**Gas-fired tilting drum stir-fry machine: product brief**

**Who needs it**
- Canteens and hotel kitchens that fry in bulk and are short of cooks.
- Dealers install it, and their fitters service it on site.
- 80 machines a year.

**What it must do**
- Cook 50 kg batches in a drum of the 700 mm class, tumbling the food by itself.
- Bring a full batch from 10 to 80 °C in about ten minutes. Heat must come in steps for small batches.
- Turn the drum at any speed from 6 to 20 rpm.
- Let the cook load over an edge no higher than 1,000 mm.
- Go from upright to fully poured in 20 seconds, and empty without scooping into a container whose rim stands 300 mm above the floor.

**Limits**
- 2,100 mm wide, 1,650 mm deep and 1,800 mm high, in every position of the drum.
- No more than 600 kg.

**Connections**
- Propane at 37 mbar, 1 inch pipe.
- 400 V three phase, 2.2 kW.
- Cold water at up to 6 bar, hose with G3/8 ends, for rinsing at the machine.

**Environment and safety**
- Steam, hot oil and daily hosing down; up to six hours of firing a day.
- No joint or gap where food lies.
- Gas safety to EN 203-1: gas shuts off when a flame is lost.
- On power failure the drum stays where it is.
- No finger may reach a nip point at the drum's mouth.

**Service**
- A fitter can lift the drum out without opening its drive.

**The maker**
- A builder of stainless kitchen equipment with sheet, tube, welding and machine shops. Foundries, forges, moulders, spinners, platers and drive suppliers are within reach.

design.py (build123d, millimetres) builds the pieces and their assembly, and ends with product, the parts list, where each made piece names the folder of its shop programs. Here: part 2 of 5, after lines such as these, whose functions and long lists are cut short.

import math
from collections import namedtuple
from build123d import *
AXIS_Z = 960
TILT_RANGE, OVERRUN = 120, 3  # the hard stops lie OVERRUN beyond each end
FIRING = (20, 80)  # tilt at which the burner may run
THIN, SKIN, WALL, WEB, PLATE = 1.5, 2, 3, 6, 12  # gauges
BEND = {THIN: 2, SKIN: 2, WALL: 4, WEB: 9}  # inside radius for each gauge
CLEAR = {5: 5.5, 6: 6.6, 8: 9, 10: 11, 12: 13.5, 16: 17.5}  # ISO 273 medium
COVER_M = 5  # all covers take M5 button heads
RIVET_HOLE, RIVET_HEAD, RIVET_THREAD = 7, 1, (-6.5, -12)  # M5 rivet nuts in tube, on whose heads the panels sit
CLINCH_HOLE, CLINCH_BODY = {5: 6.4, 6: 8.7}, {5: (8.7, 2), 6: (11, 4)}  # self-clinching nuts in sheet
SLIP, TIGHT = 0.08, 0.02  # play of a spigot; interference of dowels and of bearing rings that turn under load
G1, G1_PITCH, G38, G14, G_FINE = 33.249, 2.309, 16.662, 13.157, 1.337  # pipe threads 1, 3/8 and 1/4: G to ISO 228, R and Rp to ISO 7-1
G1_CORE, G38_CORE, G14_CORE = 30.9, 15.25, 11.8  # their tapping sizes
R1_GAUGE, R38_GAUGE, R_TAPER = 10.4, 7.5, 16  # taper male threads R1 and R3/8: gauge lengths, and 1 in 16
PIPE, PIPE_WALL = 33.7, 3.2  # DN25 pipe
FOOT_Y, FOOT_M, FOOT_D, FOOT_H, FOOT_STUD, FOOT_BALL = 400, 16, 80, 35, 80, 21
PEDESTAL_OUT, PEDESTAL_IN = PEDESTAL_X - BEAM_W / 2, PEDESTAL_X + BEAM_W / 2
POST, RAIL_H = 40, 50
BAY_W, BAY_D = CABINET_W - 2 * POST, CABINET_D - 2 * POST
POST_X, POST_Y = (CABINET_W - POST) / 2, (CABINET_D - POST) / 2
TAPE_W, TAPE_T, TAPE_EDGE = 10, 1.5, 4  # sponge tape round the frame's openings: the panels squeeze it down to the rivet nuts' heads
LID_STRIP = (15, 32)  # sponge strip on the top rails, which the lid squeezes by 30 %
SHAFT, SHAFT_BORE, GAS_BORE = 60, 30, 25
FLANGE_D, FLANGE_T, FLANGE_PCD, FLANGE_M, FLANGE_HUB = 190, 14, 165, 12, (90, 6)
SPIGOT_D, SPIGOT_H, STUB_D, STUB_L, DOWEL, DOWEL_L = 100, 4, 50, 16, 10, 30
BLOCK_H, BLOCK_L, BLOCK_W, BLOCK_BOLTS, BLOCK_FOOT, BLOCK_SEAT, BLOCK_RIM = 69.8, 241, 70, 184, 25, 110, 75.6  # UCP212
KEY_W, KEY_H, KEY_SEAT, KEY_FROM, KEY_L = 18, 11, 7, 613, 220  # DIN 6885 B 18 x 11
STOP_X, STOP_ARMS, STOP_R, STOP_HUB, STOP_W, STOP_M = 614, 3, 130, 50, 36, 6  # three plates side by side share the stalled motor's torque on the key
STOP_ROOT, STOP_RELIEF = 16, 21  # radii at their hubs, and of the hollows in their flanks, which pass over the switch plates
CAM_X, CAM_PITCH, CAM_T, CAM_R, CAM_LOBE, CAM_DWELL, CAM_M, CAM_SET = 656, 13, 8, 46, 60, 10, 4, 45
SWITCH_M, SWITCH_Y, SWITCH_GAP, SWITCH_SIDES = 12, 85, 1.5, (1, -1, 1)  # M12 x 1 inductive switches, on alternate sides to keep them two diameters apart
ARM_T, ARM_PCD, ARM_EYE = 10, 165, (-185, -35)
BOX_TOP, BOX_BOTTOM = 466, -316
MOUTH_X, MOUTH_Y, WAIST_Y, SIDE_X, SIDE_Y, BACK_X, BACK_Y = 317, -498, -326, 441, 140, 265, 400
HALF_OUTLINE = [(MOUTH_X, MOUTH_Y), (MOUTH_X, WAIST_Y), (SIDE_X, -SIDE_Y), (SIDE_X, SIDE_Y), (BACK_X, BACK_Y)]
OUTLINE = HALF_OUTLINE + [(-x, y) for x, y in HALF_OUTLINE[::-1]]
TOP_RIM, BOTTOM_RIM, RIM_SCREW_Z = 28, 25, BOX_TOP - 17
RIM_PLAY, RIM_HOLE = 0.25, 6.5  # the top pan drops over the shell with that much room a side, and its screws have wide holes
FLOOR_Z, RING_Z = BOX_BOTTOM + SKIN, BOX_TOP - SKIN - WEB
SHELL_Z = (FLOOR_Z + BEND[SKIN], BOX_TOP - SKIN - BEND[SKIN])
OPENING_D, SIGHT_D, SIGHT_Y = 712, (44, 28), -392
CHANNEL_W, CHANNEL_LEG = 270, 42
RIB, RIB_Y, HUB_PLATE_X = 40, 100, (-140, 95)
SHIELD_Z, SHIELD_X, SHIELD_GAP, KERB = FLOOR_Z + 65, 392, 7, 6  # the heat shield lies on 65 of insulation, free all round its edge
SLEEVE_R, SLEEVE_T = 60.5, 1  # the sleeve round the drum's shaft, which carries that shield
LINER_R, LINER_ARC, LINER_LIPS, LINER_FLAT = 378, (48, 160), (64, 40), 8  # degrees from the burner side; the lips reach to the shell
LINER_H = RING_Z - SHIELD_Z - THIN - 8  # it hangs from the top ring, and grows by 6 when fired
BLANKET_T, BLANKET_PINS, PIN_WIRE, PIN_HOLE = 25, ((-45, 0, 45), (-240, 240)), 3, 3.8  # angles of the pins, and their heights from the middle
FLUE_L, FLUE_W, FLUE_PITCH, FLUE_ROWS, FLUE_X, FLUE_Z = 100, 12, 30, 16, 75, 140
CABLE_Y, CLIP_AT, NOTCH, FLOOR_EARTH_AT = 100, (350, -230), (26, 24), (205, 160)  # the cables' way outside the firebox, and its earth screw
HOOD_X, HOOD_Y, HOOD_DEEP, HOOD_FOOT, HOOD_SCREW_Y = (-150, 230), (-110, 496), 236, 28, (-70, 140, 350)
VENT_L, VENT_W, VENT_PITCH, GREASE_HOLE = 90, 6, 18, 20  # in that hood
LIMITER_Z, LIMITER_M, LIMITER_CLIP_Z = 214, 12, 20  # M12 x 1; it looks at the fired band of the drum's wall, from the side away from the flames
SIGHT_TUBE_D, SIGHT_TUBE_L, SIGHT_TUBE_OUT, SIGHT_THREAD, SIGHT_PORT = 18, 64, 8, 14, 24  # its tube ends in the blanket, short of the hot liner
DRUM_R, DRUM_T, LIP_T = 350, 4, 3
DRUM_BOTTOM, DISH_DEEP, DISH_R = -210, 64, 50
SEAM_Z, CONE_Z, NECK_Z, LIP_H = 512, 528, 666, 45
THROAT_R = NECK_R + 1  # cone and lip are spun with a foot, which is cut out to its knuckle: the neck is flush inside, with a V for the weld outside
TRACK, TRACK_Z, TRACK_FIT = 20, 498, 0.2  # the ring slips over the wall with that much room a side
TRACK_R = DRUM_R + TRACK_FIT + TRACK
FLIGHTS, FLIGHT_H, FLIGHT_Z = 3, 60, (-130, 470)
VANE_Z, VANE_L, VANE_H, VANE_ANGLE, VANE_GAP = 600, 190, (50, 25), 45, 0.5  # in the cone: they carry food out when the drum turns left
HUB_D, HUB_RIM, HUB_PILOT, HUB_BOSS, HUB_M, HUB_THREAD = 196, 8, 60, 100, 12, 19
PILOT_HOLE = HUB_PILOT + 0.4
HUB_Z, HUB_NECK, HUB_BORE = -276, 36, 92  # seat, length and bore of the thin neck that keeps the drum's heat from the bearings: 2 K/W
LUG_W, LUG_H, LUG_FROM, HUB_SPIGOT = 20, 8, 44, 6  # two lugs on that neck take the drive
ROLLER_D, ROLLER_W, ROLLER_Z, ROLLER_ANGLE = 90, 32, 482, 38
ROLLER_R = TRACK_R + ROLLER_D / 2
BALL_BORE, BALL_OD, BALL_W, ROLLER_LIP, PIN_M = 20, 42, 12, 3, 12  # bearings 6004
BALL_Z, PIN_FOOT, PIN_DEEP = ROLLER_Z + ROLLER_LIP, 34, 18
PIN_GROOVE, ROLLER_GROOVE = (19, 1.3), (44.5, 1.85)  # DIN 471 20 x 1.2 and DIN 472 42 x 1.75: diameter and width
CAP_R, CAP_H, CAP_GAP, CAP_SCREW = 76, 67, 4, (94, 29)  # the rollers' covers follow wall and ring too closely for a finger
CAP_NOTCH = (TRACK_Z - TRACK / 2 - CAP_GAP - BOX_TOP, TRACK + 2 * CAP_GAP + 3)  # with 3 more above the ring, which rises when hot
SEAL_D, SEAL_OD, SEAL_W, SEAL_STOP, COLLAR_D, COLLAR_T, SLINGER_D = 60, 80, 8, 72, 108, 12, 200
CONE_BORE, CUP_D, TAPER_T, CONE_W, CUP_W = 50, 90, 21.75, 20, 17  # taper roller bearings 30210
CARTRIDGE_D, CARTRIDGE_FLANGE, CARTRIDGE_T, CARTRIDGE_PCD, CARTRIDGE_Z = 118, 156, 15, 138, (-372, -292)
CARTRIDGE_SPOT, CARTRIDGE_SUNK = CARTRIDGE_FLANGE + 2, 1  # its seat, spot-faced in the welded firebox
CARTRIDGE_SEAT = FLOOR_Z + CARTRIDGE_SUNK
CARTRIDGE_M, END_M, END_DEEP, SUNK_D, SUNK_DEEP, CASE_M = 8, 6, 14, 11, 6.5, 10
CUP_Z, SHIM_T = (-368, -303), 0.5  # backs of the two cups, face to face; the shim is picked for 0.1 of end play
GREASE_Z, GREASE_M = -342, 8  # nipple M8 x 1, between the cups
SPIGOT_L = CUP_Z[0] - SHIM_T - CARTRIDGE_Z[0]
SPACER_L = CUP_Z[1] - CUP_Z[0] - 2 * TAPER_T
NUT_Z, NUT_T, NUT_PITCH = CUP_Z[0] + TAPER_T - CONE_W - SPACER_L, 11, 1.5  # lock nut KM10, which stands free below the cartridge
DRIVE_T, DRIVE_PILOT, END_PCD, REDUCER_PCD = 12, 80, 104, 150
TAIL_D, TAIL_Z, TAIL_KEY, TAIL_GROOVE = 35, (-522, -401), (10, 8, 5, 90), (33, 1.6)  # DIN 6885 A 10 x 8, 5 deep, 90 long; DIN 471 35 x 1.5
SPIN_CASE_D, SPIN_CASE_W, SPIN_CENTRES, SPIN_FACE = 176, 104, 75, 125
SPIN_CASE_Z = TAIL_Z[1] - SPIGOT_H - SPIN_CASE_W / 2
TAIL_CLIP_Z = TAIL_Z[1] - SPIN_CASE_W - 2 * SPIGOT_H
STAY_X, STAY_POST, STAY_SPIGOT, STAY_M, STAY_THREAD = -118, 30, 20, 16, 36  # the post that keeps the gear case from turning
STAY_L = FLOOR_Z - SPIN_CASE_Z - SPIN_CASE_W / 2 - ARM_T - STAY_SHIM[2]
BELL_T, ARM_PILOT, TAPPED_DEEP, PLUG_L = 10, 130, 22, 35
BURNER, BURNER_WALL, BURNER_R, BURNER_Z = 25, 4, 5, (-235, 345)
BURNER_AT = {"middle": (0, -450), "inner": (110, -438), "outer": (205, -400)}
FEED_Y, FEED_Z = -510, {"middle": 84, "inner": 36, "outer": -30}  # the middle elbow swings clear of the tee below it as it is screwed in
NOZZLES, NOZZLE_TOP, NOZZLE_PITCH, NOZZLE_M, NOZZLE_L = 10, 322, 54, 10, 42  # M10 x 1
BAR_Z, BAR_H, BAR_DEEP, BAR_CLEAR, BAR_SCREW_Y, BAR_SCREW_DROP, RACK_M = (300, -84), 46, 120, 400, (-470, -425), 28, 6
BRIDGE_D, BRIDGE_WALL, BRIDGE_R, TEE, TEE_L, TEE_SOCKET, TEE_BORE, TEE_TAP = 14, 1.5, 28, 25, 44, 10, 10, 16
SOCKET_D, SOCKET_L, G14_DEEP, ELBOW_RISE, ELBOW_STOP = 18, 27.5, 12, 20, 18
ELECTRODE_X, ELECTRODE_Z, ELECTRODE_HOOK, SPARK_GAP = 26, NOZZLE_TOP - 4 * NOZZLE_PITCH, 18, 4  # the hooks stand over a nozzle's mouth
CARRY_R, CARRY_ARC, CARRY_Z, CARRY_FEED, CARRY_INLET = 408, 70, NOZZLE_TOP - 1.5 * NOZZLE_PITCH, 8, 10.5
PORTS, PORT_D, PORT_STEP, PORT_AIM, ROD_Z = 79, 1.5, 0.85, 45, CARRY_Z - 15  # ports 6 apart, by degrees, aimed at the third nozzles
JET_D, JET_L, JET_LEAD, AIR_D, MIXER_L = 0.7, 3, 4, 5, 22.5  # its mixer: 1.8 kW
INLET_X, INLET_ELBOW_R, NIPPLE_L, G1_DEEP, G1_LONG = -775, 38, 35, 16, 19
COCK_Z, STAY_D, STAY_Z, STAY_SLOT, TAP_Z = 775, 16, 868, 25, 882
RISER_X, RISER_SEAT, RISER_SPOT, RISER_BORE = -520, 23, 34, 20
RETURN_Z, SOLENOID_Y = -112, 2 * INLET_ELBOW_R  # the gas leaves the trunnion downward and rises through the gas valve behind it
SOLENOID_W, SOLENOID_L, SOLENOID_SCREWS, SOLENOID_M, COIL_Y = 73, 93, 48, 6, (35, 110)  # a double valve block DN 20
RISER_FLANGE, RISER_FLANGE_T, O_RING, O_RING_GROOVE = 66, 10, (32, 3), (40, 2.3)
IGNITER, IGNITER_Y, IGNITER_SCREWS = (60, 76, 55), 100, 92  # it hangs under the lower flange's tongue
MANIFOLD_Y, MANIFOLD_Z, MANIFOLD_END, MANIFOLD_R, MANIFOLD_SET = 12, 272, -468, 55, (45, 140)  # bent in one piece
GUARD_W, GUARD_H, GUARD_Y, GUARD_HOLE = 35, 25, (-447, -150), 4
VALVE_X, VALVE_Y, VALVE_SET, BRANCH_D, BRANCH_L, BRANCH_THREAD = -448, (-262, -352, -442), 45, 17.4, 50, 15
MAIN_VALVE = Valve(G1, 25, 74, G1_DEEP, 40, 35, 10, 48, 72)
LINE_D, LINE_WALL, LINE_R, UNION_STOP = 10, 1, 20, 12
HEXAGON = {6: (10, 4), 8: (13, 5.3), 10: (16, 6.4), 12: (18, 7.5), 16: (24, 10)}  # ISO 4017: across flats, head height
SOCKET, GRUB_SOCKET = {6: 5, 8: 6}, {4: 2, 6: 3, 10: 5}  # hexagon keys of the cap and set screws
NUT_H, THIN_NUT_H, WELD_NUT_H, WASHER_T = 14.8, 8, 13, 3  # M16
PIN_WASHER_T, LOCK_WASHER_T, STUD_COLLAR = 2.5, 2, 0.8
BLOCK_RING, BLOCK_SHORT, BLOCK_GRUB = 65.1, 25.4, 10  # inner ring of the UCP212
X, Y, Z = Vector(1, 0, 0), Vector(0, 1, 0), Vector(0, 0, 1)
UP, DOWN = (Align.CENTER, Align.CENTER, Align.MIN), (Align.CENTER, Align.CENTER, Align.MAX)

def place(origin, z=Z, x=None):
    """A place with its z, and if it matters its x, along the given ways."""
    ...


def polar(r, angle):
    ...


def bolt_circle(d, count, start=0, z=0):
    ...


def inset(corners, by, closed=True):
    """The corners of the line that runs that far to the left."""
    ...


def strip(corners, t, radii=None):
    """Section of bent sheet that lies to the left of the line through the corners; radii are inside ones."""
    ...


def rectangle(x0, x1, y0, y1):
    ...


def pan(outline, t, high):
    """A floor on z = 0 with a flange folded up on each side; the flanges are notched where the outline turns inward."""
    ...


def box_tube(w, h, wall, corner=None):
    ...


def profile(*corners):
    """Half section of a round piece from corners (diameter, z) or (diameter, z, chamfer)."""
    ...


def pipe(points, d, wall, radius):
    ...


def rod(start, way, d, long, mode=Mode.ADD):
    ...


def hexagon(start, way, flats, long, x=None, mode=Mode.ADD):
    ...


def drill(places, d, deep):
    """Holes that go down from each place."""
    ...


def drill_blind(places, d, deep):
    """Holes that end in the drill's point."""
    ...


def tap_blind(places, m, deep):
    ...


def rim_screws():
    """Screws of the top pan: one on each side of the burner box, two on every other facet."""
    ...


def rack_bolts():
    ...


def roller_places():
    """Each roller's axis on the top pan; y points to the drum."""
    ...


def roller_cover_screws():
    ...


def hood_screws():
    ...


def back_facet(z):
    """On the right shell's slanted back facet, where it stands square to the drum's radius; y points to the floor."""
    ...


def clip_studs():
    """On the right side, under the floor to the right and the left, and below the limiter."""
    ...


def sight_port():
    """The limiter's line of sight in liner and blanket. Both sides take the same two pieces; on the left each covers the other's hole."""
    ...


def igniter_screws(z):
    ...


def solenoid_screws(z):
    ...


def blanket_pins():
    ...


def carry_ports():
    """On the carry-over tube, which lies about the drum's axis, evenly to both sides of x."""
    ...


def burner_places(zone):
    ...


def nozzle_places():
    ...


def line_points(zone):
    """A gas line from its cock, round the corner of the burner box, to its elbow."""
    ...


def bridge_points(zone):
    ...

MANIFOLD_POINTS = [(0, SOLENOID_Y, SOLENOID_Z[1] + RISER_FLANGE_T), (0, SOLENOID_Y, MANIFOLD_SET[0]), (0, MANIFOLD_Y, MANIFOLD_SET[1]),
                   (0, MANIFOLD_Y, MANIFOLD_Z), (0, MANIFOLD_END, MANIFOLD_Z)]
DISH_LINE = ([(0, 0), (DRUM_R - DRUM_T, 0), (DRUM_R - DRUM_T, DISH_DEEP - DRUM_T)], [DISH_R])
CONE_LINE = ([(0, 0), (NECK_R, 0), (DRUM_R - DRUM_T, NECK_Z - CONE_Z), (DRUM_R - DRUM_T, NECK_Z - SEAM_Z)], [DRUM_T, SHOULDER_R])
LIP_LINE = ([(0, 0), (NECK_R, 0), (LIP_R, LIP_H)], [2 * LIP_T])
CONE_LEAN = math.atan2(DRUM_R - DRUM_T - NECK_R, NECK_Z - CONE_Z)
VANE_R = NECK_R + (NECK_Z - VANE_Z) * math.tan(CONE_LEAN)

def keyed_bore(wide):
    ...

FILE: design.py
def sector(r, start, end):
    with BuildSketch() as fan:
        with BuildLine():
            CenterArc((0, 0), r, start, end - start)
            Polyline(polar(r, end), (0, 0), polar(r, start))
        make_face()
    return fan.sketch


def make_stop_arm():
    half = 90 - TILT_RANGE / 2 - OVERRUN
    with BuildPart() as arm:
        with BuildSketch() as face:
            Circle(STOP_HUB)
            add(sector(STOP_R, -half, half))
            fillet(face.vertices().filter_by(lambda v: abs(math.hypot(v.X, v.Y) - STOP_HUB) < 0.1 and v.X > 0), STOP_ROOT)
            add(keyed_bore(KEY_W + 0.3), mode=Mode.SUBTRACT)
            with Locations(*[polar(SWITCH_Y + WEB / 2, side * half) for side in (-1, 1)]):
                Circle(STOP_RELIEF, mode=Mode.SUBTRACT)
        extrude(amount=PLATE)
        drill([place((0, STOP_HUB, PLATE / 2), Y)], STOP_M, STOP_HUB)  # set screw
    return arm.part


def cam(first, last, side):
    """Its lobe faces the switch on that side from tilt first to last; the wide keyway lets it be set by 7 degrees either way."""
    start, end = (TILT_RANGE / 2 - 90 * side - tilt for tilt in (last, first))
    with BuildPart() as disc:
        with BuildSketch():
            Circle(CAM_R)
            add(sector(CAM_LOBE, start, end))
            add(keyed_bore(KEY_W + 8), mode=Mode.SUBTRACT)
        extrude(amount=CAM_T)
        drill([Rot(0, 0, CAM_SET) * place((CAM_R, 0, CAM_T / 2), X)], CAM_M, CAM_R)  # set screw
    return disc.part


def make_upright_cam():
    return cam(-CAM_DWELL, 0, SWITCH_SIDES[0])


def make_firing_cam():
    return cam(*FIRING, SWITCH_SIDES[1])


def make_pouring_cam():
    return cam(TILT_RANGE, TILT_RANGE + CAM_DWELL, SWITCH_SIDES[2])


def torque_arm(pcd, pilot, rim, eye_at):
    hub, eye, reach = pcd / 2 + rim, rim + 10, math.hypot(*eye_at)
    way, spread = math.degrees(math.atan2(eye_at[1], eye_at[0])), math.degrees(math.acos((hub - eye) / reach))
    with BuildPart() as arm:
        with BuildSketch():
            Circle(hub)
            with Locations(eye_at):
                Circle(eye)
            Polygon(polar(hub, way - spread), Vector(*eye_at) + Vector(*polar(eye, way - spread)), Vector(*eye_at) + Vector(*polar(eye, way + spread)), polar(hub, way + spread), align=None)
            Circle(pilot / 2 + 0.2, mode=Mode.SUBTRACT)  # on the reducer's spigot
        extrude(amount=ARM_T)
        drill(bolt_circle(pcd, 4, 45, ARM_T), CLEAR[CASE_M], ARM_T)
        drill([Pos(*eye_at, ARM_T)], CLEAR[STAY_M], ARM_T)
    return arm.part


def make_torque_arm():
    return torque_arm(ARM_PCD, ARM_PILOT, 18, ARM_EYE)


# Firebox


def make_bottom_pan():
    with BuildPart() as floor:
        with Locations((0, 0, BOX_BOTTOM)):
            add(pan(inset(OUTLINE, -SKIN), SKIN, BOTTOM_RIM))
        drill([Pos(0, 0, FLOOR_Z)], CARTRIDGE_SPOT, SKIN)
        drill([Pos(STAY_X, 0, FLOOR_Z)], STAY_POST + 0.6, SKIN)
        drill([*hood_screws(), Pos(*FLOOR_EARTH_AT, FLOOR_Z)], CLINCH_HOLE[COVER_M], 2 * SKIN)
        drill(clip_studs()[1:3], COVER_M, SKIN)
    return floor.part


def make_rib():
    with BuildPart() as rib:
        extrude(box_tube(RIB, RIB, WALL), amount=SIDE_X - SKIN - WEB, both=True)
    return rib.part


def make_hub_plate():
    """It lies upside down: the cartridge is bolted to a seat in the face at z = PLATE."""
    with BuildPart() as plate:
        with BuildSketch() as face:
            Polygon(*rectangle(*HUB_PLATE_X, RIB / 2 - RIB_Y, RIB_Y - RIB / 2), align=None)
            fillet(face.vertices(), 3)
            with Locations((STAY_X, 0)):
                Circle(STAY_SPIGOT / 2 + 0.15, mode=Mode.SUBTRACT)
        extrude(amount=PLATE)
        Hole(CARTRIDGE_D / 2)
        drill([Pos(0, 0, PLATE)], CARTRIDGE_SPOT, CARTRIDGE_SUNK)
        chamfer(plate.edges().filter_by(GeomType.CIRCLE).group_by(SortBy.RADIUS)[-2].sort_by(Axis.Z)[-1], 0.5)
        drill(bolt_circle(CARTRIDGE_PCD, 6, 0, PLATE), CARTRIDGE_M, PLATE)
    return plate.part


def make_side_channel():
    """The web's outer face is x = 0."""
    w = CHANNEL_W / 2
    with BuildPart() as channel:
        extrude(Plane.XY.offset(SHELL_Z[0]) * strip([(-CHANNEL_LEG, -w), (0, -w), (0, w), (-CHANNEL_LEG, w)], WEB), amount=RING_Z - SHELL_Z[0])
        drill([place((0, 0, 0), X)], FLANGE_D + 0.4, WEB)
        with BuildSketch(Plane.YZ):  # notches for the rim's nuts
            with Locations(*[(p.position.Y, RING_Z) for p in rim_screws() if p.position.X > SIDE_X]):
                SlotCenterToCenter(2 * (RING_Z - RIM_SCREW_Z), 12, rotation=90)
        extrude(amount=-WEB, mode=Mode.SUBTRACT)
    return channel.part


def half_shell():
    with BuildPart() as shell:
        extrude(Plane.XY.offset(SHELL_Z[0]) * strip([*HALF_OUTLINE, (0, BACK_Y)], SKIN), amount=SHELL_Z[1] - SHELL_Z[0])
        drill([place((SIDE_X, 0, 0), X)], FLANGE_D + 0.6, SKIN)
        drill(rim_screws(), CLINCH_HOLE[COVER_M], 2 * SKIN + RIM_PLAY)
        drill(rack_bolts(), CLEAR[RACK_M], SKIN)
        with BuildSketch(Plane((FLUE_X, BACK_Y, FLUE_Z), x_dir=X, z_dir=-Y)):  # flue slots
            with GridLocations(0, FLUE_PITCH, 1, FLUE_ROWS):
                SlotOverall(FLUE_L, FLUE_W)
        extrude(amount=SKIN, mode=Mode.SUBTRACT)
    return shell.part


def make_right_shell():
    with BuildPart() as shell:
        add(half_shell())
        drill(clip_studs()[::3], COVER_M, SKIN)
        drill([back_facet(LIMITER_Z)], SIGHT_TUBE_D + 0.4, SKIN)
    return shell.part


def make_left_shell():
    with BuildPart() as shell:
        add(half_shell())
        mirror(about=Plane.YZ, mode=Mode.REPLACE)
    return shell.part


def roller_slots(long, wide):
    """Slots toward the drum, in which the roller pins are set."""
    with BuildSketch() as slots:
        with Locations(*[Location((p.position.X, p.position.Y), p.orientation.Z) for p in roller_places()]):
            SlotOverall(long, wide, rotation=90)
    return slots.sketch


def sight_holes():
    """Over the first nozzles, for the torch."""
    with BuildSketch() as holes:
        for x, d in zip((-BURNER_AT["inner"][0], 0), SIGHT_D):
            with Locations((x, SIGHT_Y)):
                Circle(d / 2)
    return holes.sketch


def make_top_ring():
    with BuildPart() as ring:
        with BuildSketch(Plane.XY.offset(RING_Z)) as face:
            Polygon(*inset(OUTLINE, SKIN), align=None)
            fillet(face.vertices().filter_by(lambda v: abs(v.Y - WAIST_Y) > 5), 4)
            Circle(OPENING_D / 2 + 6, mode=Mode.SUBTRACT)
            add([roller_slots(PIN_M + 7, PIN_M + 1), sight_holes()], mode=Mode.SUBTRACT)
        extrude(amount=WEB)
        drill(roller_cover_screws(), COVER_M, THIN + SKIN + WEB)
    return ring.part


def make_top_pan():
    with BuildPart() as top:
        with Locations((0, 0, BOX_TOP)):
            add(pan(inset(OUTLINE, -SKIN - RIM_PLAY), SKIN, TOP_RIM), rotation=(0, 180, 0))
        drill([Pos(0, 0, BOX_TOP)], OPENING_D, SKIN)
        extrude(Plane.XY.offset(BOX_TOP) * sight_holes(), amount=-SKIN, mode=Mode.SUBTRACT)
        extrude(Plane.XY.offset(BOX_TOP) * roller_slots(PIN_M + 7, PIN_M + 1), amount=-SKIN, mode=Mode.SUBTRACT)
        drill(rim_screws(), RIM_HOLE, 2 * SKIN)
        drill(roller_cover_screws(), CLEAR[COVER_M], 2 * SKIN)
    return top.part


def shield_face(front):
    """The floor from a line near the waist to the back, clear of the shell and of the side channels' legs."""
    with BuildSketch() as face:
        Polygon(*inset(OUTLINE[1:-1], SHIELD_GAP), align=None)
        Polygon(*rectangle(-SHIELD_X, SHIELD_X, front, BACK_Y), align=None, mode=Mode.INTERSECT)
    return face.sketch


def make_heat_shield():
    """Its apron closes the floor's insulation toward the burners."""
    front, edge = WAIST_Y + SHIELD_GAP, BEND[THIN] + THIN
    with BuildPart() as shield:
        extrude(shield_face(front + edge), amount=THIN)
        wide = shield.vertices().group_by(Axis.Y)[0].sort_by(Axis.X)[-1].X
        extrude(Plane.YZ * strip([(front + 2 * edge, THIN), (front, THIN), (front, FLOOR_Z - SHIELD_Z + SKIN)], THIN), amount=wide, both=True)
        drill([Pos(0, 0, THIN)], 2 * (SLEEVE_R + SLEEVE_T) + 0.4, THIN)
    return shield.part


def make_shield_sleeve():
    """It stands a kerb's height above the shield, and keeps spills from the shaft."""
    return make_ring(2 * SLEEVE_R, 2 * (SLEEVE_R + SLEEVE_T), SHIELD_Z + KERB - FLOOR_Z - PLATE)


def make_sight_tube():
    long, bore = SIGHT_TUBE_L, LIMITER_M - 1
    with BuildPart() as tube:
        revolve(profile((bore, -long), (SIGHT_TUBE_D, -long, 0.5), (SIGHT_TUBE_D, 0, 0.5), (LIMITER_M, 0), (LIMITER_M, -SIGHT_THREAD), (bore, -SIGHT_THREAD)), Axis.Z)  # M12 x 1
    return tube.part


def curved_wall(inner, thick, arc, high):
    with BuildPart() as wall:
        with BuildSketch(Plane.XZ.rotated((0, 0, -arc / 2))):
            Polygon(*rectangle(inner, inner + thick, 0, high), align=None)
        revolve(axis=Axis.Z, revolution_arc=arc)
    return wall.part


def make_liner():
    half = (LINER_ARC[1] - LINER_ARC[0]) / 2
    ends = [Vector(*polar(LINER_R, side * half)) + Vector(*polar(LINER_FLAT, side * (half + 90))) for side in (1, -1)]
    tips = [end + Vector(*polar(lip, side * half)) for end, lip, side in zip(ends, LINER_LIPS[::-1], (1, -1))]
    corners = [tips[0], ends[0], X * (LINER_R / math.cos(math.radians(half))), ends[1], tips[1]]
    with BuildPart() as liner:
        extrude(strip([(p.X, p.Y) for p in corners], THIN, [BEND[THIN], LINER_R, BEND[THIN]]), amount=LINER_H / 2, both=True)
        drill([p * Pos(0, 0, 2 * THIN) for p in blanket_pins()], PIN_HOLE, 3 * THIN)
        drill([sight_port()], SIGHT_PORT, SIDE_X - DRUM_R)
    return liner.part


def make_hood_roof():
    """It carries the firebox's floor on over the end of the spin motor."""
    back = BACK_Y + SKIN
    with BuildPart() as roof:
        extrude(Plane.YZ * strip([(back, BOX_BOTTOM + BOTTOM_RIM), (back, BOX_BOTTOM), (HOOD_Y[1] + 4, BOX_BOTTOM)], SKIN), amount=(HOOD_X[1] - HOOD_X[0]) / 2 + HOOD_FOOT, both=True)
    return roof.part


def make_motor_hood():
    edge = BEND[THIN] + THIN
    with BuildPart() as hood:
        with Locations((0, 0, BOX_BOTTOM - HOOD_DEEP)):
            add(pan(rectangle(*HOOD_X, *HOOD_Y), THIN, HOOD_DEEP - edge))
        for x, side in zip(HOOD_X, (-1, 1)):
            foot = Plane((x - side * THIN, sum(HOOD_Y) / 2, BOX_BOTTOM), x_dir=X * side, z_dir=-Y * side)
            extrude(foot * strip([(HOOD_FOOT + THIN, 0), (0, 0), (0, -2 * edge)], THIN), amount=(HOOD_Y[1] - HOOD_Y[0]) / 2 - edge, both=True)
        drill(hood_screws(), CLEAR[COVER_M], THIN)
        with Locations(*[(x, CABLE_Y, BOX_BOTTOM) for x in HOOD_X]):  # it lifts off over the cables
            Box(3 * HOOD_FOOT, *NOTCH, align=DOWN, mode=Mode.SUBTRACT)
        drill([place((0, HOOD_Y[0], GREASE_Z), -Y)], GREASE_HOLE, THIN)
        for y in HOOD_Y:  # the motor's fan draws through the back and blows out at the front
            with BuildSketch(Plane((SPIN_CENTRES, y, SPIN_CASE_Z), x_dir=X, z_dir=Y)):
                with GridLocations(VENT_L + 14, VENT_PITCH, 2, 8):
                    SlotOverall(VENT_L, VENT_W)
            extrude(amount=THIN, both=True, mode=Mode.SUBTRACT)
    return hood.part


# Drum: argon-backed butt welds, ground flush inside


def spun(line, t, hole):
    corners, radii = line
    with BuildPart() as shell:
        revolve(Plane.XZ * strip(corners[::-1], t, radii[::-1]), Axis.Z)
        Hole(hole / 2)
    return shell.part


def make_drum_bottom():
    return spun(DISH_LINE, DRUM_T, PILOT_HOLE)


def make_drum_cone():
    return spun(CONE_LINE, DRUM_T, 2 * THROAT_R)


def make_drum_lip():
    return spun(LIP_LINE, LIP_T, 2 * THROAT_R)


def make_drum_wall():
    with BuildPart() as wall:
        Cylinder(DRUM_R, SEAM_Z - DRUM_BOTTOM - DISH_DEEP, align=UP)
        Hole(DRUM_R - DRUM_T)
    return wall.part


def make_running_ring():
    with BuildPart() as ring:
        Cylinder(TRACK_R, TRACK)
        Hole(TRACK_R - TRACK)
    return ring.part


def make_flight():
    low, high = FLIGHT_Z
    with BuildPart() as flight:
        with BuildSketch() as face:
            Polygon((0, low), (0, high), (-FLIGHT_H, high - 2 * FLIGHT_H), (-FLIGHT_H, low + FLIGHT_H), align=None)
            fillet(face.vertices().group_by(Axis.X)[0], 40)
        extrude(amount=DRUM_T / 2, both=True)
    return flight.part


def make_discharge_vane():
    """Its curved edge lies slantwise on the cone, with x toward the mouth."""
    along, across = polar(VANE_L / 2, VANE_ANGLE)
    low, high = (VANE_GAP + across**2 * math.cos(CONE_LEAN) / (2 * (VANE_R - side * along * math.sin(CONE_LEAN))) for side in (-1, 1))
    with BuildPart() as vane:
        with BuildSketch() as face:
            with BuildLine():
                ThreePointArc((-VANE_L / 2, low), (0, VANE_GAP), (VANE_L / 2, high))
                Polyline((VANE_L / 2, high), (VANE_L / 2, high + VANE_H[1]), (VANE_H[1] - VANE_L / 2, low + VANE_H[0]), (-VANE_L / 2, low))
            make_face()
            fillet(face.vertices().sort_by(Axis.Y)[-2:], 12)
        extrude(amount=WALL / 2, both=True)
    return vane.part


def make_drum_hub():
    """Its pilot is welded flush into the bottom, so that no joint lies in the food. The seat, z = 0, is faced square to the running ring after welding."""
    top = DRUM_BOTTOM - HUB_Z
    with BuildPart() as hub:
        revolve(profile((HUB_BORE, -LUG_H, 0.8), (HUB_BOSS, -LUG_H, 0.5), (HUB_BOSS, top, 0.5), (HUB_PILOT, top), (HUB_PILOT, top + DRUM_T),
                        (0, top + DRUM_T), (0, HUB_NECK), (HUB_BORE, HUB_NECK)), Axis.Z)
        with GridLocations(0, HUB_BOSS + LUG_W - 0.1, 1, 2):
            Box(HUB_BOSS, HUB_BOSS, LUG_H, align=DOWN, mode=Mode.SUBTRACT)
        tap_blind([place((0, 0, HUB_NECK), -Z)], HUB_M, HUB_THREAD)
    return hub.part


def make_hub_disc():
    return make_ring(HUB_BOSS + 0.4, HUB_D, HUB_RIM)


def make_drum_shaft():
    """One long bolt through it draws the hub on to the collar, so the drum lifts out and the bearings stay."""
    collar, shoulder, top, bore = HUB_Z - COLLAR_T, CUP_Z[1] - TAPER_T + CONE_W, HUB_Z + HUB_SPIGOT, CLEAR[HUB_M]
    (key_w, _, key_deep, key_l), (groove, wide) = TAIL_KEY, TAIL_GROOVE
    with BuildPart() as shaft:
        revolve(profile((bore, TAIL_Z[0]), (TAIL_D, TAIL_Z[0], 1), (TAIL_D, TAIL_CLIP_Z - wide), (groove, TAIL_CLIP_Z - wide), (groove, TAIL_CLIP_Z), (TAIL_D, TAIL_CLIP_Z),
                        (TAIL_D, TAIL_Z[1]), (CONE_BORE, TAIL_Z[1], 1.2), (CONE_BORE, NUT_Z + 3),  # M50 x 1.5
                        (CONE_BORE + TIGHT, NUT_Z + 3.5), (CONE_BORE + TIGHT, shoulder),  # m6 seats
                        (SEAL_D, shoulder, 1), (SEAL_D, collar), (COLLAR_D, collar, 1), (COLLAR_D, HUB_Z, 1), (HUB_BORE - SLIP, HUB_Z),
                        (HUB_BORE - SLIP, top, 2), (bore, top)), Axis.Z)
        with BuildSketch(Plane.XY.offset(top)):  # notches for the hub's lugs
            with GridLocations(2 * LUG_FROM + LUG_W, 0, 2, 1):
                SlotCenterToCenter(LUG_W, LUG_W)
        extrude(amount=-HUB_SPIGOT - LUG_H - 1, mode=Mode.SUBTRACT)
        with BuildSketch(Plane((TAIL_D / 2 - key_deep, 0, SPIN_CASE_Z), x_dir=Z, z_dir=X)):
            SlotOverall(key_l, key_w)
        extrude(amount=key_deep, mode=Mode.SUBTRACT)
    return shaft.part


def make_slinger():
    return make_ring(HUB_BOSS + 0.4, SLINGER_D, SKIN)


def make_cartridge():
    """One bore takes both cups 30210, the smaller one above it the seal 60 x 80. It is built on the bench and bolted under the hub plate."""
    low, high = CARTRIDGE_Z
    under, body, stop = CARTRIDGE_SEAT - CARTRIDGE_T, CARTRIDGE_D - 2 * SLIP, high - SEAL_W
    with BuildPart() as cartridge:
        revolve(profile((CUP_D, low, 1), (body, low, 1), (body, under), (CARTRIDGE_FLANGE, under, 1), (CARTRIDGE_FLANGE, CARTRIDGE_SEAT, 0.5), (body, CARTRIDGE_SEAT), (body, high, 2),
                        (SEAL_OD, high, 1), (SEAL_OD, stop), (SEAL_STOP, stop), (SEAL_STOP, CUP_Z[1]), (CUP_D, CUP_Z[1])), Axis.Z)
        drill(bolt_circle(CARTRIDGE_PCD, 6, 0, CARTRIDGE_SEAT), CLEAR[CARTRIDGE_M], CARTRIDGE_T)
        tap_blind([p * Rot(180, 0, 0) for p in bolt_circle(END_PCD, 6, 0, low)], END_M, END_DEEP)
        drill([place((0, -CARTRIDGE_D / 2, GREASE_Z), -Y)], GREASE_M, CARTRIDGE_D / 4)
    return cartridge.part


def make_cone_spacer():
    """One lies between the cones; the other, on which the lower seal runs, between them and the lock nut."""
    with BuildPart() as spacer:
        revolve(profile((CONE_BORE + 0.2, 0, 0.5), (SEAL_D, 0, 0.5), (SEAL_D, SPACER_L, 0.5), (CONE_BORE + 0.2, SPACER_L, 0.5)), Axis.Z)
    return spacer.part


def make_bearing_shim():
    with BuildPart() as shim:
        Cylinder(CUP_D / 2 - 0.25, SHIM_T, align=DOWN)
        Hole(SEAL_OD / 2)
    return shim.part


def make_drive_flange():
    """It shuts the cartridge's drive end and holds the lower seal; its spigot backs the lower cup through the shim."""
    stop = SEAL_W - DRIVE_T
    with BuildPart() as flange:
        revolve(profile((SEAL_OD, -DRIVE_T, 0.8), (CARTRIDGE_D, -DRIVE_T, 0.5), (CARTRIDGE_D, 0, 0.5), (CUP_D - SLIP, 0), (CUP_D - SLIP, SPIGOT_L, 0.8),
                        (SEAL_STOP, SPIGOT_L, 0.5), (SEAL_STOP, stop), (SEAL_OD, stop)), Axis.Z)
        drill(bolt_circle(END_PCD, 6), CLEAR[END_M], DRIVE_T)
        drill(bolt_circle(END_PCD, 6, 0, SUNK_DEEP - DRIVE_T), SUNK_D, SUNK_DEEP)  # sunk heads
    return flange.part


def make_spin_arm():
    return torque_arm(REDUCER_PCD, DRIVE_PILOT, 15, (STAY_X, 0))


def make_torque_post():
    end = -STAY_L - STAY_THREAD
    with BuildPart() as post:
        revolve(profile((0, end), (STAY_M, end, 1.5), (STAY_M, -STAY_L), (STAY_POST, -STAY_L, 1), (STAY_POST, 0, 0.5), (STAY_SPIGOT, 0), (STAY_SPIGOT, PLATE - 2, 1), (0, PLATE - 2)), Axis.Z)
    return post.part


# Rollers


def make_roller():
    seat, clip, (groove, wide) = BALL_OD - TIGHT, ROLLER_LIP + 2 * BALL_W, ROLLER_GROOVE  # N7 for the 6004
    with BuildPart() as roller:
        revolve(profile((BALL_OD - 6, 0, 0.5), (ROLLER_D, 0, 1.5), (ROLLER_D, ROLLER_W, 1.5), (seat, ROLLER_W, 0.8), (seat, clip + wide),
                        (groove, clip + wide), (groove, clip), (seat, clip), (seat, ROLLER_LIP), (BALL_OD - 6, ROLLER_LIP)), Axis.Z)
    return roller.part


def make_roller_pin():
    seat = BALL_Z - BOX_TOP
    clip, (groove, wide) = seat + 2 * BALL_W, PIN_GROOVE
    with BuildPart() as pin:
        revolve(profile((0, 0), (PIN_FOOT, 0, 0.5), (PIN_FOOT, seat - 6, 1), (25, seat - 6), (25, seat, 0.3), (BALL_BORE, seat),
                        (BALL_BORE, clip), (groove, clip), (groove, clip + wide), (BALL_BORE, clip + wide), (BALL_BORE, clip + 5, 1), (0, clip + 5)), Axis.Z)
        tap_blind([place((0, 0, 0), -Z)], PIN_M, PIN_DEEP)
    return pin.part


def make_roller_cover():
    """A rolled U with a foot on each leg; the legs reach to the drum's wall, and are notched for the ring."""
    edge = BEND[THIN] + THIN
    leg, notch = (round(ROLLER_R - math.sqrt((r + CAP_GAP) ** 2 - (CAP_R - THIN) ** 2)) for r in (DRUM_R, TRACK_R))
    with BuildPart() as cover:
        with BuildSketch(Plane.XY.offset(edge)):
            for r, mode in ((CAP_R, Mode.ADD), (CAP_R - THIN, Mode.SUBTRACT)):
                with Locations((0, CAP_R)):
                    SlotCenterToCenter(2 * CAP_R, 2 * r, rotation=90, mode=mode)
            with Locations((0, leg)):
                Rectangle(3 * CAP_R, 3 * CAP_R, align=(Align.CENTER, Align.MAX), mode=Mode.INTERSECT)
        extrude(amount=CAP_H - THIN - edge)
        with Locations((0, notch, CAP_NOTCH[0])):
            Box(3 * CAP_R, CAP_R, CAP_NOTCH[1], align=(Align.CENTER, Align.MIN, Align.MIN), mode=Mode.SUBTRACT)
        for side in (-1, 1):
            foot = Plane((side * (CAP_R - THIN), CAP_SCREW[1], 0), x_dir=X * side, z_dir=-Y * side)
            extrude(foot * strip([(0, 2 * edge), (0, 0), (CAP_SCREW[0] - CAP_R + 12, 0)], THIN), amount=15, both=True)
        drill([Pos(side * CAP_SCREW[0], CAP_SCREW[1], THIN) for side in (-1, 1)], CLEAR[COVER_M], THIN)
    return cover.part

def make_roller_cover_top():
    with BuildPart() as top:
        with BuildSketch():
            Circle(CAP_R)
            Rectangle(2 * CAP_R, 2 * CAP_R, align=(Align.CENTER, Align.MIN))
            with Locations((0, ROLLER_R)):
                Circle(DRUM_R + CAP_GAP, mode=Mode.SUBTRACT)
        extrude(amount=THIN)
    return top.part


# Burner rack


def make_cross_bar():
    """A shelf on z = 0, with its face and two ends folded down; the burner rails pass through it."""
    w, edge = MOUTH_X - SKIN, BEND[WALL] + WALL
    with BuildPart() as bar:
        with BuildSketch():
            Polygon(*rectangle(edge - w, w - edge, MOUTH_Y + edge, MOUTH_Y + BAR_DEEP), align=None)
            Circle(BAR_CLEAR, mode=Mode.SUBTRACT)
        extrude(amount=-WALL)
        extrude(Plane.YZ * strip([(MOUTH_Y + 2 * edge, 0), (MOUTH_Y, 0), (MOUTH_Y, -BAR_H)], WALL), amount=w - edge, both=True)
        for side in (-1, 1):
            end = Plane((side * w, MOUTH_Y + (BAR_DEEP + edge) / 2, 0), x_dir=-X * side, z_dir=Y * side)
            extrude(end * strip([(2 * edge, 0), (0, 0), (0, -BAR_H)], WALL), amount=(BAR_DEEP - edge) / 2, both=True)
        with Locations(*[p for zone in BURNER_AT for p in burner_places(zone)]):
            Box(BURNER + 0.4, BURNER + 0.4, WALL, align=DOWN, mode=Mode.SUBTRACT)
        drill([Pos(0, 0, -BAR_Z[0]) * p for p in rack_bolts()], CLINCH_HOLE[RACK_M], SKIN + WALL)
    return bar.part


def burner_rail(zone, *mixer):
    with BuildPart() as rail:
        extrude(Plane.XY.offset(BURNER_Z[0]) * box_tube(BURNER, BURNER, BURNER_WALL, BURNER_R), amount=BURNER_Z[1] - BURNER_Z[0])
        drill(nozzle_places(), NOZZLE_M, BURNER_WALL + 2)
        drill([place((0, -BURNER / 2, FEED_Z[zone]), -Y)], BRIDGE_D - 2 * BRIDGE_WALL, BURNER_WALL + 2)
        for d in mixer:
            drill([place((0, BURNER / 2, CARRY_Z), Y)], d, BURNER_WALL + 2)
    return rail.part


def make_middle_rail():
    return burner_rail("middle", CARRY_FEED)


def make_inner_rail():
    return burner_rail("inner")


def make_outer_rail():
    return burner_rail("outer")


def make_rail_cap():
    with BuildPart() as cap:
        with BuildSketch():
            RectangleRounded(BURNER - 2, BURNER - 2, WALL + 0.5)
        extrude(amount=WALL)
    return cap.part


def make_inner_bridge():
    return pipe(bridge_points("inner"), BRIDGE_D, BRIDGE_WALL, BRIDGE_R)


def make_outer_bridge():
    return pipe(bridge_points("outer"), BRIDGE_D, BRIDGE_WALL, BRIDGE_R)


def make_bridge_tee():
    with BuildPart() as tee:
        Box(TEE_L, TEE, TEE)
        drill([place((TEE_L / 2, 0, 0), X)], TEE_BORE, TEE_L)
        drill_blind([place((side * TEE_L / 2, 0, 0), X * side) for side in (-1, 1)], BRIDGE_D + 0.5, TEE_SOCKET - 0.15)
        drill_blind([place((0, 0, -TEE / 2), -Z)], G14_CORE, TEE_TAP + 2.5)
        drill([place((0, 0, -TEE / 2), -Z)], G14, TEE_TAP)  # G1/4
    return tee.part


def make_gas_socket():
    with BuildPart() as socket:
        revolve(profile((G14_CORE, -SOCKET_L), (SOCKET_D - 0.2, -SOCKET_L, 0.5), (SOCKET_D - 0.2, 0, 0.5), (G14, 0), (G14, -G14_DEEP), (G14_CORE, -G14_DEEP)), Axis.Z)  # G1/4
    return socket.part


def make_carry_tube():
    with BuildPart() as tube:
        with BuildSketch(Plane.XZ.rotated((0, 0, -CARRY_ARC / 2))):
            with Locations((CARRY_R, 0)):
                Circle(BRIDGE_D / 2)
                Circle(BRIDGE_D / 2 - BRIDGE_WALL, mode=Mode.SUBTRACT)
        revolve(axis=Axis.Z, revolution_arc=CARRY_ARC)
        drill([p * Pos(0, 0, 1) for p in carry_ports()], PORT_D, 2 * BRIDGE_WALL + 1)
        drill([place((CARRY_R + BRIDGE_D, 0, 0), X)], CARRY_INLET, BRIDGE_D)
    return tube.part


def make_carry_cap():
    with BuildPart() as cap:
        Cylinder(BRIDGE_D / 2, SKIN, align=UP)
    return cap.part


def make_carry_mixer():
    """Jet, air holes and mixing bore. It stands on the middle rail at z = 0, and its ends are let into rail and tube."""
    nose, end = CARRY_INLET - 0.2, MIXER_L + BRIDGE_D / 4
    with BuildPart() as mixer:
        revolve(profile((JET_LEAD, -JET_L), (CARRY_FEED - 0.2, -JET_L, 0.5), (CARRY_FEED - 0.2, 0), (BRIDGE_D, 0, 0.3), (BRIDGE_D, MIXER_L, 0.3), (nose, MIXER_L),
                        (nose, end, 0.3), (CARRY_FEED, end), (CARRY_FEED, JET_L), (JET_D, JET_L), (JET_D, 0), (JET_LEAD, 0)), Axis.Z)
        drill([place((BRIDGE_D / 2, 0, JET_L + AIR_D), X)], AIR_D, BRIDGE_D)
    return mixer.part


def make_electrode_plate():
    """The hooked electrodes slide into its open slots."""
    with BuildPart() as plate:
        with BuildSketch():
            RectangleRounded(2 * ELECTRODE_X + 20, 22, 3)
            with GridLocations(4 * ELECTRODE_X, 0, 2, 1):
                SlotCenterToCenter(2 * ELECTRODE_X, NOZZLE_M + 0.5, mode=Mode.SUBTRACT)
        extrude(amount=WALL)
    return plate.part


# Gas train


def threaded_pipe(long):
    """DN25 pipe from its weld end at z = 0, with the taper thread R1 on the other end."""
    bore, thread = PIPE - 2 * PIPE_WALL, long - G1_LONG
    with BuildPart() as nipple:
        revolve(profile((bore, 0), (PIPE, 0), (PIPE, thread - 0.5), (G1, thread), (G1, long - R1_GAUGE), (G1 - R1_GAUGE / R_TAPER, long, 1), (bore, long)), Axis.Z)
    return nipple.part


def make_pipe_nipple():
    return threaded_pipe(NIPPLE_L)


def make_inlet_pipe():
    top = AXIS_Z - INLET_ELBOW_R
    with BuildPart() as inlet:
        add(threaded_pipe(top - COCK_Z - MAIN_VALVE.long / 2 + G1_DEEP))
        drill([place((PIPE / 2, 0, top - TAP_Z), X)], SOCKET_D, PIPE / 2)
    return inlet.part


def make_inlet_stay():
    """It keeps the inlet from turning with the trunnion."""
    with BuildPart() as stay:
        Cylinder(STAY_D / 2, round(PEDESTAL_OUT - INLET_X - PIPE / 2) + 2 * WALL, align=UP)
    return stay.part


def make_manifold():
    with BuildPart() as manifold:
        add(pipe(MANIFOLD_POINTS, PIPE, PIPE_WALL, MANIFOLD_R))
        drill([place((PIPE / 2, y, MANIFOLD_Z), X) for y in VALVE_Y], BRANCH_D + 0.1, PIPE / 2)
    return manifold.part


def make_manifold_cap():
    with BuildPart() as cap:
        Cylinder(17, WALL, align=UP)
    return cap.part


def make_manifold_guard():
    long = GUARD_Y[1] - GUARD_Y[0]
    with BuildPart() as guard:
        extrude(box_tube(GUARD_W, GUARD_H, THIN), amount=long / 2, both=True)
        drill([place((0, GUARD_H / 2, side * (long / 2 - 25)), Y) for side in (-1, 1)], GUARD_HOLE, THIN)
    return guard.part


def make_riser_pipe():
    with BuildPart() as riser:
        Cylinder(PIPE / 2, -RETURN_Z - RISER_SEAT, align=UP)
        Hole(PIPE / 2 - PIPE_WALL)
    return riser.part


def valve_flange(reach):
    """The face for the valve's O-ring, z = RISER_FLANGE_T, is milled."""
    half = RISER_FLANGE / 2
    with BuildPart() as flange:
        with BuildSketch() as face:
            Polygon(*rectangle(-half, half, -half, reach), align=None)
            fillet(face.vertices(), 8)
            Circle(GAS_BORE / 2, mode=Mode.SUBTRACT)
        extrude(amount=RISER_FLANGE_T)
        drill(solenoid_screws(RISER_FLANGE_T), CLEAR[SOLENOID_M], RISER_FLANGE_T)
    return flange.part


def make_riser_flange():
    with BuildPart() as flange:
        add(valve_flange(IGNITER_Y + IGNITER_SCREWS / 2 + 10))
        drill([Pos(0, IGNITER_Y, 0) * p for p in igniter_screws(RISER_FLANGE_T)], COVER_M, RISER_FLANGE_T)
    return flange.part


def make_manifold_flange():
    return valve_flange(RISER_FLANGE / 2)


def make_branch_nipple():
    with BuildPart() as nipple:
        revolve(profile((10, 0), (BRANCH_D, 0, 0.5), (BRANCH_D, BRANCH_L - BRANCH_THREAD - 0.5), (G38, BRANCH_L - BRANCH_THREAD),
                        (G38, BRANCH_L - R38_GAUGE), (G38 - R38_GAUGE / R_TAPER, BRANCH_L, 1), (10, BRANCH_L)), Axis.Z)  # taper thread R3/8
    return nipple.part


def make_middle_line():
    return pipe(line_points("middle"), LINE_D, LINE_WALL, LINE_R)


def make_inner_line():
    return pipe(line_points("inner"), LINE_D, LINE_WALL, LINE_R)


def make_outer_line():
    return pipe(line_points("outer"), LINE_D, LINE_WALL, LINE_R)


# Bought: fasteners


def make_button_screw(long):
    with BuildPart() as screw:
        revolve(profile((0, -long), (COVER_M, -long, 0.6), (COVER_M, 0), (9.5, 0), (9.5, 0.5), (7.8, 1.8), (4.4, 2.75), (0, 2.75)), Axis.Z)
        hexagon((0, 0, 2.75), -Z, 3, 1.8, mode=Mode.SUBTRACT)
    return screw.part


def make_hex_bolt(m, long):
    with BuildPart() as bolt:
        revolve(profile((0, -long), (m, -long, 0.6), (m, 0), (0, 0)), Axis.Z)
        hexagon((0, 0, 0), Z, *HEXAGON[m])
    return bolt.part


def make_cap_screw(m, long):
    with BuildPart() as screw:
        revolve(profile((0, -long), (m, -long, 0.6), (m, 0), (1.5 * m + 1, 0), (1.5 * m + 1, m, 0.5), (0, m)), Axis.Z)
        hexagon((0, 0, m), -Z, SOCKET[m], m / 2, mode=Mode.SUBTRACT)
    return screw.part


def make_set_screw(m, long):
    with BuildPart() as screw:
        revolve(profile((0, -long), (m, -long, 0.5), (m, 0), (0, 0)), Axis.Z)
        hexagon((0, 0, 0), -Z, GRUB_SOCKET[m], m / 2, mode=Mode.SUBTRACT)
    return screw.part


def make_nut(thread, flats, high):
    with BuildPart() as nut:
        hexagon((0, 0, 0), Z, flats, high)
        Hole(thread / 2)
    return nut.part


def make_nylon_nut():
    with BuildPart() as nut:
        hexagon((0, 0, 0), Z, 24, NUT_H)
        with Locations((0, 0, NUT_H)):
            Cone(11.3, 9.6, 4.8, align=UP)
        Hole(8)
    return nut.part


def make_weld_stud():
    with BuildPart() as stud:
        revolve(profile((0, 0), (10, 0), (10, STUD_COLLAR), (COVER_M, STUD_COLLAR), (COVER_M, 10, 0.6), (0, 10)), Axis.Z)
    return stud.part


def make_clinch_stud():
    with BuildPart() as stud:
        revolve(profile((0, 0), (COVER_M, 0), (COVER_M, 12, 0.6), (0, 12)), Axis.Z)
    return stud.part


def make_clinch_nut(m):
    d, high = CLINCH_BODY[m]
    with BuildPart() as nut:
        revolve(profile((m, -0.9), (CLINCH_HOLE[m], -0.9), (CLINCH_HOLE[m], 0), (d, 0), (d, high), (m, high)), Axis.Z)
    return nut.part


def make_rivet_nut():
    neck, end = RIVET_THREAD
    with BuildPart() as nut:
        revolve(profile((COVER_M, end), (6.9, end, 0.4), (6.9, 0), (10, 0), (10, RIVET_HEAD), (5.6, RIVET_HEAD), (5.6, neck), (COVER_M, neck)), Axis.Z)
    return nut.part


def make_ring(bore, d, high):
    with BuildPart() as ring:
        Cylinder(d / 2, high, align=UP)
        Hole(bore / 2)
    return ring.part


def make_dowel():
    with BuildPart() as dowel:
        revolve(profile((0, 0), (DOWEL, 0, 1), (DOWEL, DOWEL_L, 1), (0, DOWEL_L)), Axis.Z)
    return dowel.part


def make_key(wide, high, long):
    with BuildPart() as key:
        with BuildSketch():
            SlotOverall(long, wide)
        extrude(amount=high)
    return key.part


def make_square_key(wide, high, long):
    with BuildPart() as key:
        Box(long, wide, high, align=UP)
    return key.part


def make_shaft_circlip(clip):
    inner, across = clip.groove / 2, (clip.gap + clip.wide) / 2
    with BuildPart() as ring:
        with BuildSketch() as flat:
            with Locations((0, 0.2 * clip.back)):
                Circle(inner + 0.8 * clip.back)  # it thins toward its lugs
            with Locations((-across, -0.6 * inner), (across, -0.6 * inner)):
                Rectangle(clip.wide, inner + clip.lug, align=(Align.CENTER, Align.MAX))
            Circle(inner + clip.lug, mode=Mode.INTERSECT)
            Circle(inner, mode=Mode.SUBTRACT)
            Rectangle(clip.gap, inner + 2 * clip.lug, align=(Align.CENTER, Align.MAX), mode=Mode.SUBTRACT)
            fillet(flat.vertices(), 0.15 * clip.back)
            with Locations(*[(side * across, -math.sqrt((inner + clip.lug - clip.hole) ** 2 - across**2)) for side in (-1, 1)]):
                Circle(clip.hole / 2, mode=Mode.SUBTRACT)
        extrude(amount=clip.thick)
    return ring.part


def make_bore_circlip():
    with BuildPart() as clip:
        add(make_ring(BALL_OD - 5.7, ROLLER_GROOVE[0], 1.75))
        Box(7, BALL_OD, 4, align=(Align.CENTER, Align.MAX, Align.CENTER), mode=Mode.SUBTRACT)
    return clip.part


def make_lock_nut():
    with BuildPart() as nut:
        revolve(profile((CONE_BORE, -NUT_T), (70, -NUT_T, 0.5), (70, -3), (61, 0), (CONE_BORE, 0)), Axis.Z)
        with PolarLocations(35, 4):
            Box(5, 6, 2 * NUT_T, mode=Mode.SUBTRACT)
    return nut.part


def make_foot_stud():
    """The top of its hexagon is z = 0."""
    ball = 3 + FOOT_BALL / 2 - FOOT_H
    with BuildPart() as stud:
        revolve(profile((0, ball), (0.58 * FOOT_BALL, ball), (0.58 * FOOT_BALL, 0), (FOOT_M, 0), (FOOT_M, FOOT_STUD, 1.2), (0, FOOT_STUD)), Axis.Z)
        hexagon((0, 0, 0), -Z, 24, 9, X)
        with Locations((0, 0, ball)):
            Sphere(FOOT_BALL / 2)
    return stud.part


def make_foot_base():
    ball = 3 + FOOT_BALL / 2 - FOOT_H
    top = ball + 0.24 * FOOT_BALL
    with BuildPart() as base:
        revolve(profile((0, -FOOT_H), (FOOT_D, -FOOT_H), (FOOT_D, 5.2 - FOOT_H), (1.7 * FOOT_BALL, top - 0.2 * FOOT_BALL), (1.44 * FOOT_BALL, top), (0, top)), Axis.Z)
        fillet(base.edges().filter_by(GeomType.CIRCLE).group_by(SortBy.RADIUS)[-1].sort_by(Axis.Z)[-1], 2.08)
        with Locations((0, 0, ball)):
            Sphere(FOOT_BALL / 2 + 0.1, mode=Mode.SUBTRACT)
    return base.part


# Bought: bearings and seals


def make_block_housing():
    """UCP212 about its shaft, with y up."""
    with BuildPart() as housing:
        with BuildSketch(Plane.XZ.offset(BLOCK_H)):
            RectangleRounded(BLOCK_L, BLOCK_W, 20)
            with GridLocations(BLOCK_BOLTS, 0, 2, 1):
                SlotOverall(25, 20, mode=Mode.SUBTRACT)
        extrude(amount=-BLOCK_FOOT)
        with BuildSketch():
            Circle(68)
            Polygon((-74, 10 - BLOCK_H), (74, 10 - BLOCK_H), (68, 0), (-68, 0), align=None)
        extrude(amount=22.5, both=True)
        rod((0, 0, 0), Vector(*polar(1, 50)), 7, 75)  # grease nipple
        Sphere(BLOCK_SEAT / 2 + 0.05, mode=Mode.SUBTRACT)
    return housing.part


def make_block_outer_ring():
    with BuildPart() as ring:
        Sphere(BLOCK_SEAT / 2)
        Cylinder(BLOCK_SEAT, 27, mode=Mode.INTERSECT)
        Hole(BLOCK_RIM / 2 + 0.05)
    return ring.part


def grub_places():
    return [place((*polar(SHAFT / 2 + BLOCK_GRUB, angle), BLOCK_RING - BLOCK_SHORT - BLOCK_GRUB), Vector(*polar(1, angle))) for angle in (30, 150)]


def make_block_inner_ring():
    low, high = -BLOCK_SHORT, BLOCK_RING - BLOCK_SHORT
    with BuildPart() as ring:
        revolve(profile((SHAFT, low, 1), (BLOCK_RIM, low, 0.6), (BLOCK_RIM, high, 0.6), (SHAFT, high, 1)), Axis.Z)
        drill(grub_places(), BLOCK_GRUB, 2 * BLOCK_GRUB)
    return ring.part


def make_bearing_cup():
    with BuildPart() as cup:
        revolve(profile((73.5, 0), (CUP_D, 0, 1), (CUP_D, CUP_W), (83.2, CUP_W)), Axis.Z)
    return cup.part


def make_bearing_cone():
    front = TAPER_T - CONE_W
    with BuildPart() as cone:
        revolve(profile((CONE_BORE, front), (63, front), (63, 4), (75.7, 4), (83.1, CUP_W), (70, 20), (70, TAPER_T), (CONE_BORE, TAPER_T, 1)), Axis.Z)
    return cone.part


def make_shaft_seal():
    with BuildPart() as seal:
        revolve(profile((SEAL_OD, -SEAL_W), (SEAL_OD, 0), (SEAL_D + 2, 0), (SEAL_D, 3 - SEAL_W), (SEAL_D, 2 - SEAL_W), (SEAL_D + 5, 1 - SEAL_W),
                        (SEAL_D + 5, -2), (SEAL_OD - 4, -2), (SEAL_OD - 4, -SEAL_W)), Axis.Z)
    return seal.part


def make_grease_nipple():
    with BuildPart() as nipple:
        revolve(profile((0, -5.5), (GREASE_M, -5.5, 0.6), (GREASE_M, 0), (6, 0), (6, 3), (4.9, 4.4), (4.9, 5.8), (6.5, 6.8), (6.5, 7.9), (3.2, 10.5), (0, 10.5)), Axis.Z)
        hexagon((0, 0, 0), Z, 9, 3)
    return nipple.part


def make_blanket():
    high = LINER_H - 2 * SKIN
    with BuildPart() as blanket:
        with Locations((0, 0, -high / 2)):
            add(curved_wall(LINER_R + THIN, BLANKET_T, LINER_ARC[1] - LINER_ARC[0], high))
        drill([p * Pos(0, 0, 2 * BLANKET_T) for p in blanket_pins()], PIN_WIRE, 2 * BLANKET_T)
        drill([sight_port()], SIGHT_PORT, SIDE_X - DRUM_R)
    return blanket.part


def make_blanket_pin():
    with BuildPart() as pin:
        revolve(profile((0, -1), (7, -1), (7, 0), (PIN_WIRE, 0), (PIN_WIRE, 30, 1), (0, 30)), Axis.Z)
    return pin.part


def make_floor_blanket():
    """Two layers on z = 0; the lower one is cut round the ribs, the hub plate and the floor's nuts."""
    high = SHIELD_Z - FLOOR_Z
    with BuildPart() as blanket:
        extrude(shield_face(WAIST_Y + 2 * SHIELD_GAP), amount=high)
        with GridLocations(0, 2 * RIB_Y, 1, 2):
            Box(2 * SIDE_X, RIB + 2 * SHIELD_GAP, RIB, align=UP, mode=Mode.SUBTRACT)
        with BuildSketch():
            Polygon(*inset(rectangle(*HUB_PLATE_X, -RIB_Y, RIB_Y), -SHIELD_GAP), align=None)
            with Locations(*[(p.position.X, p.position.Y) for p in hood_screws()], FLOOR_EARTH_AT):
                Circle(8)
        extrude(amount=PLATE + SHIELD_GAP, mode=Mode.SUBTRACT)
        Hole(SLEEVE_R + SLEEVE_T + 1)
    return blanket.part


def make_gasket(w, h):
    """Round an opening in the frame, whose face is z = 0."""
    with BuildPart() as gasket:
        with BuildSketch():
            Rectangle(w + 2 * (TAPE_EDGE + TAPE_W), h + 2 * (TAPE_EDGE + TAPE_W))
            Rectangle(w + 2 * TAPE_EDGE, h + 2 * TAPE_EDGE, mode=Mode.SUBTRACT)
        extrude(amount=TAPE_T)
    return gasket.part


def make_lid_gasket():
    """Under the lid at z = 0; it is notched round the posts."""
    wide, high = LID_STRIP
    with BuildPart() as gasket:
        with BuildSketch():
            Rectangle(BAY_W + 2 * TAPE_W, BAY_D + 2 * TAPE_W)
            Rectangle(BAY_W + 2 * (TAPE_W - wide), BAY_D + 2 * (TAPE_W - wide), mode=Mode.SUBTRACT)
            with GridLocations(2 * POST_X, 2 * POST_Y, 2, 2):
                Rectangle(POST, POST, mode=Mode.SUBTRACT)
        extrude(amount=-high)
    return gasket.part
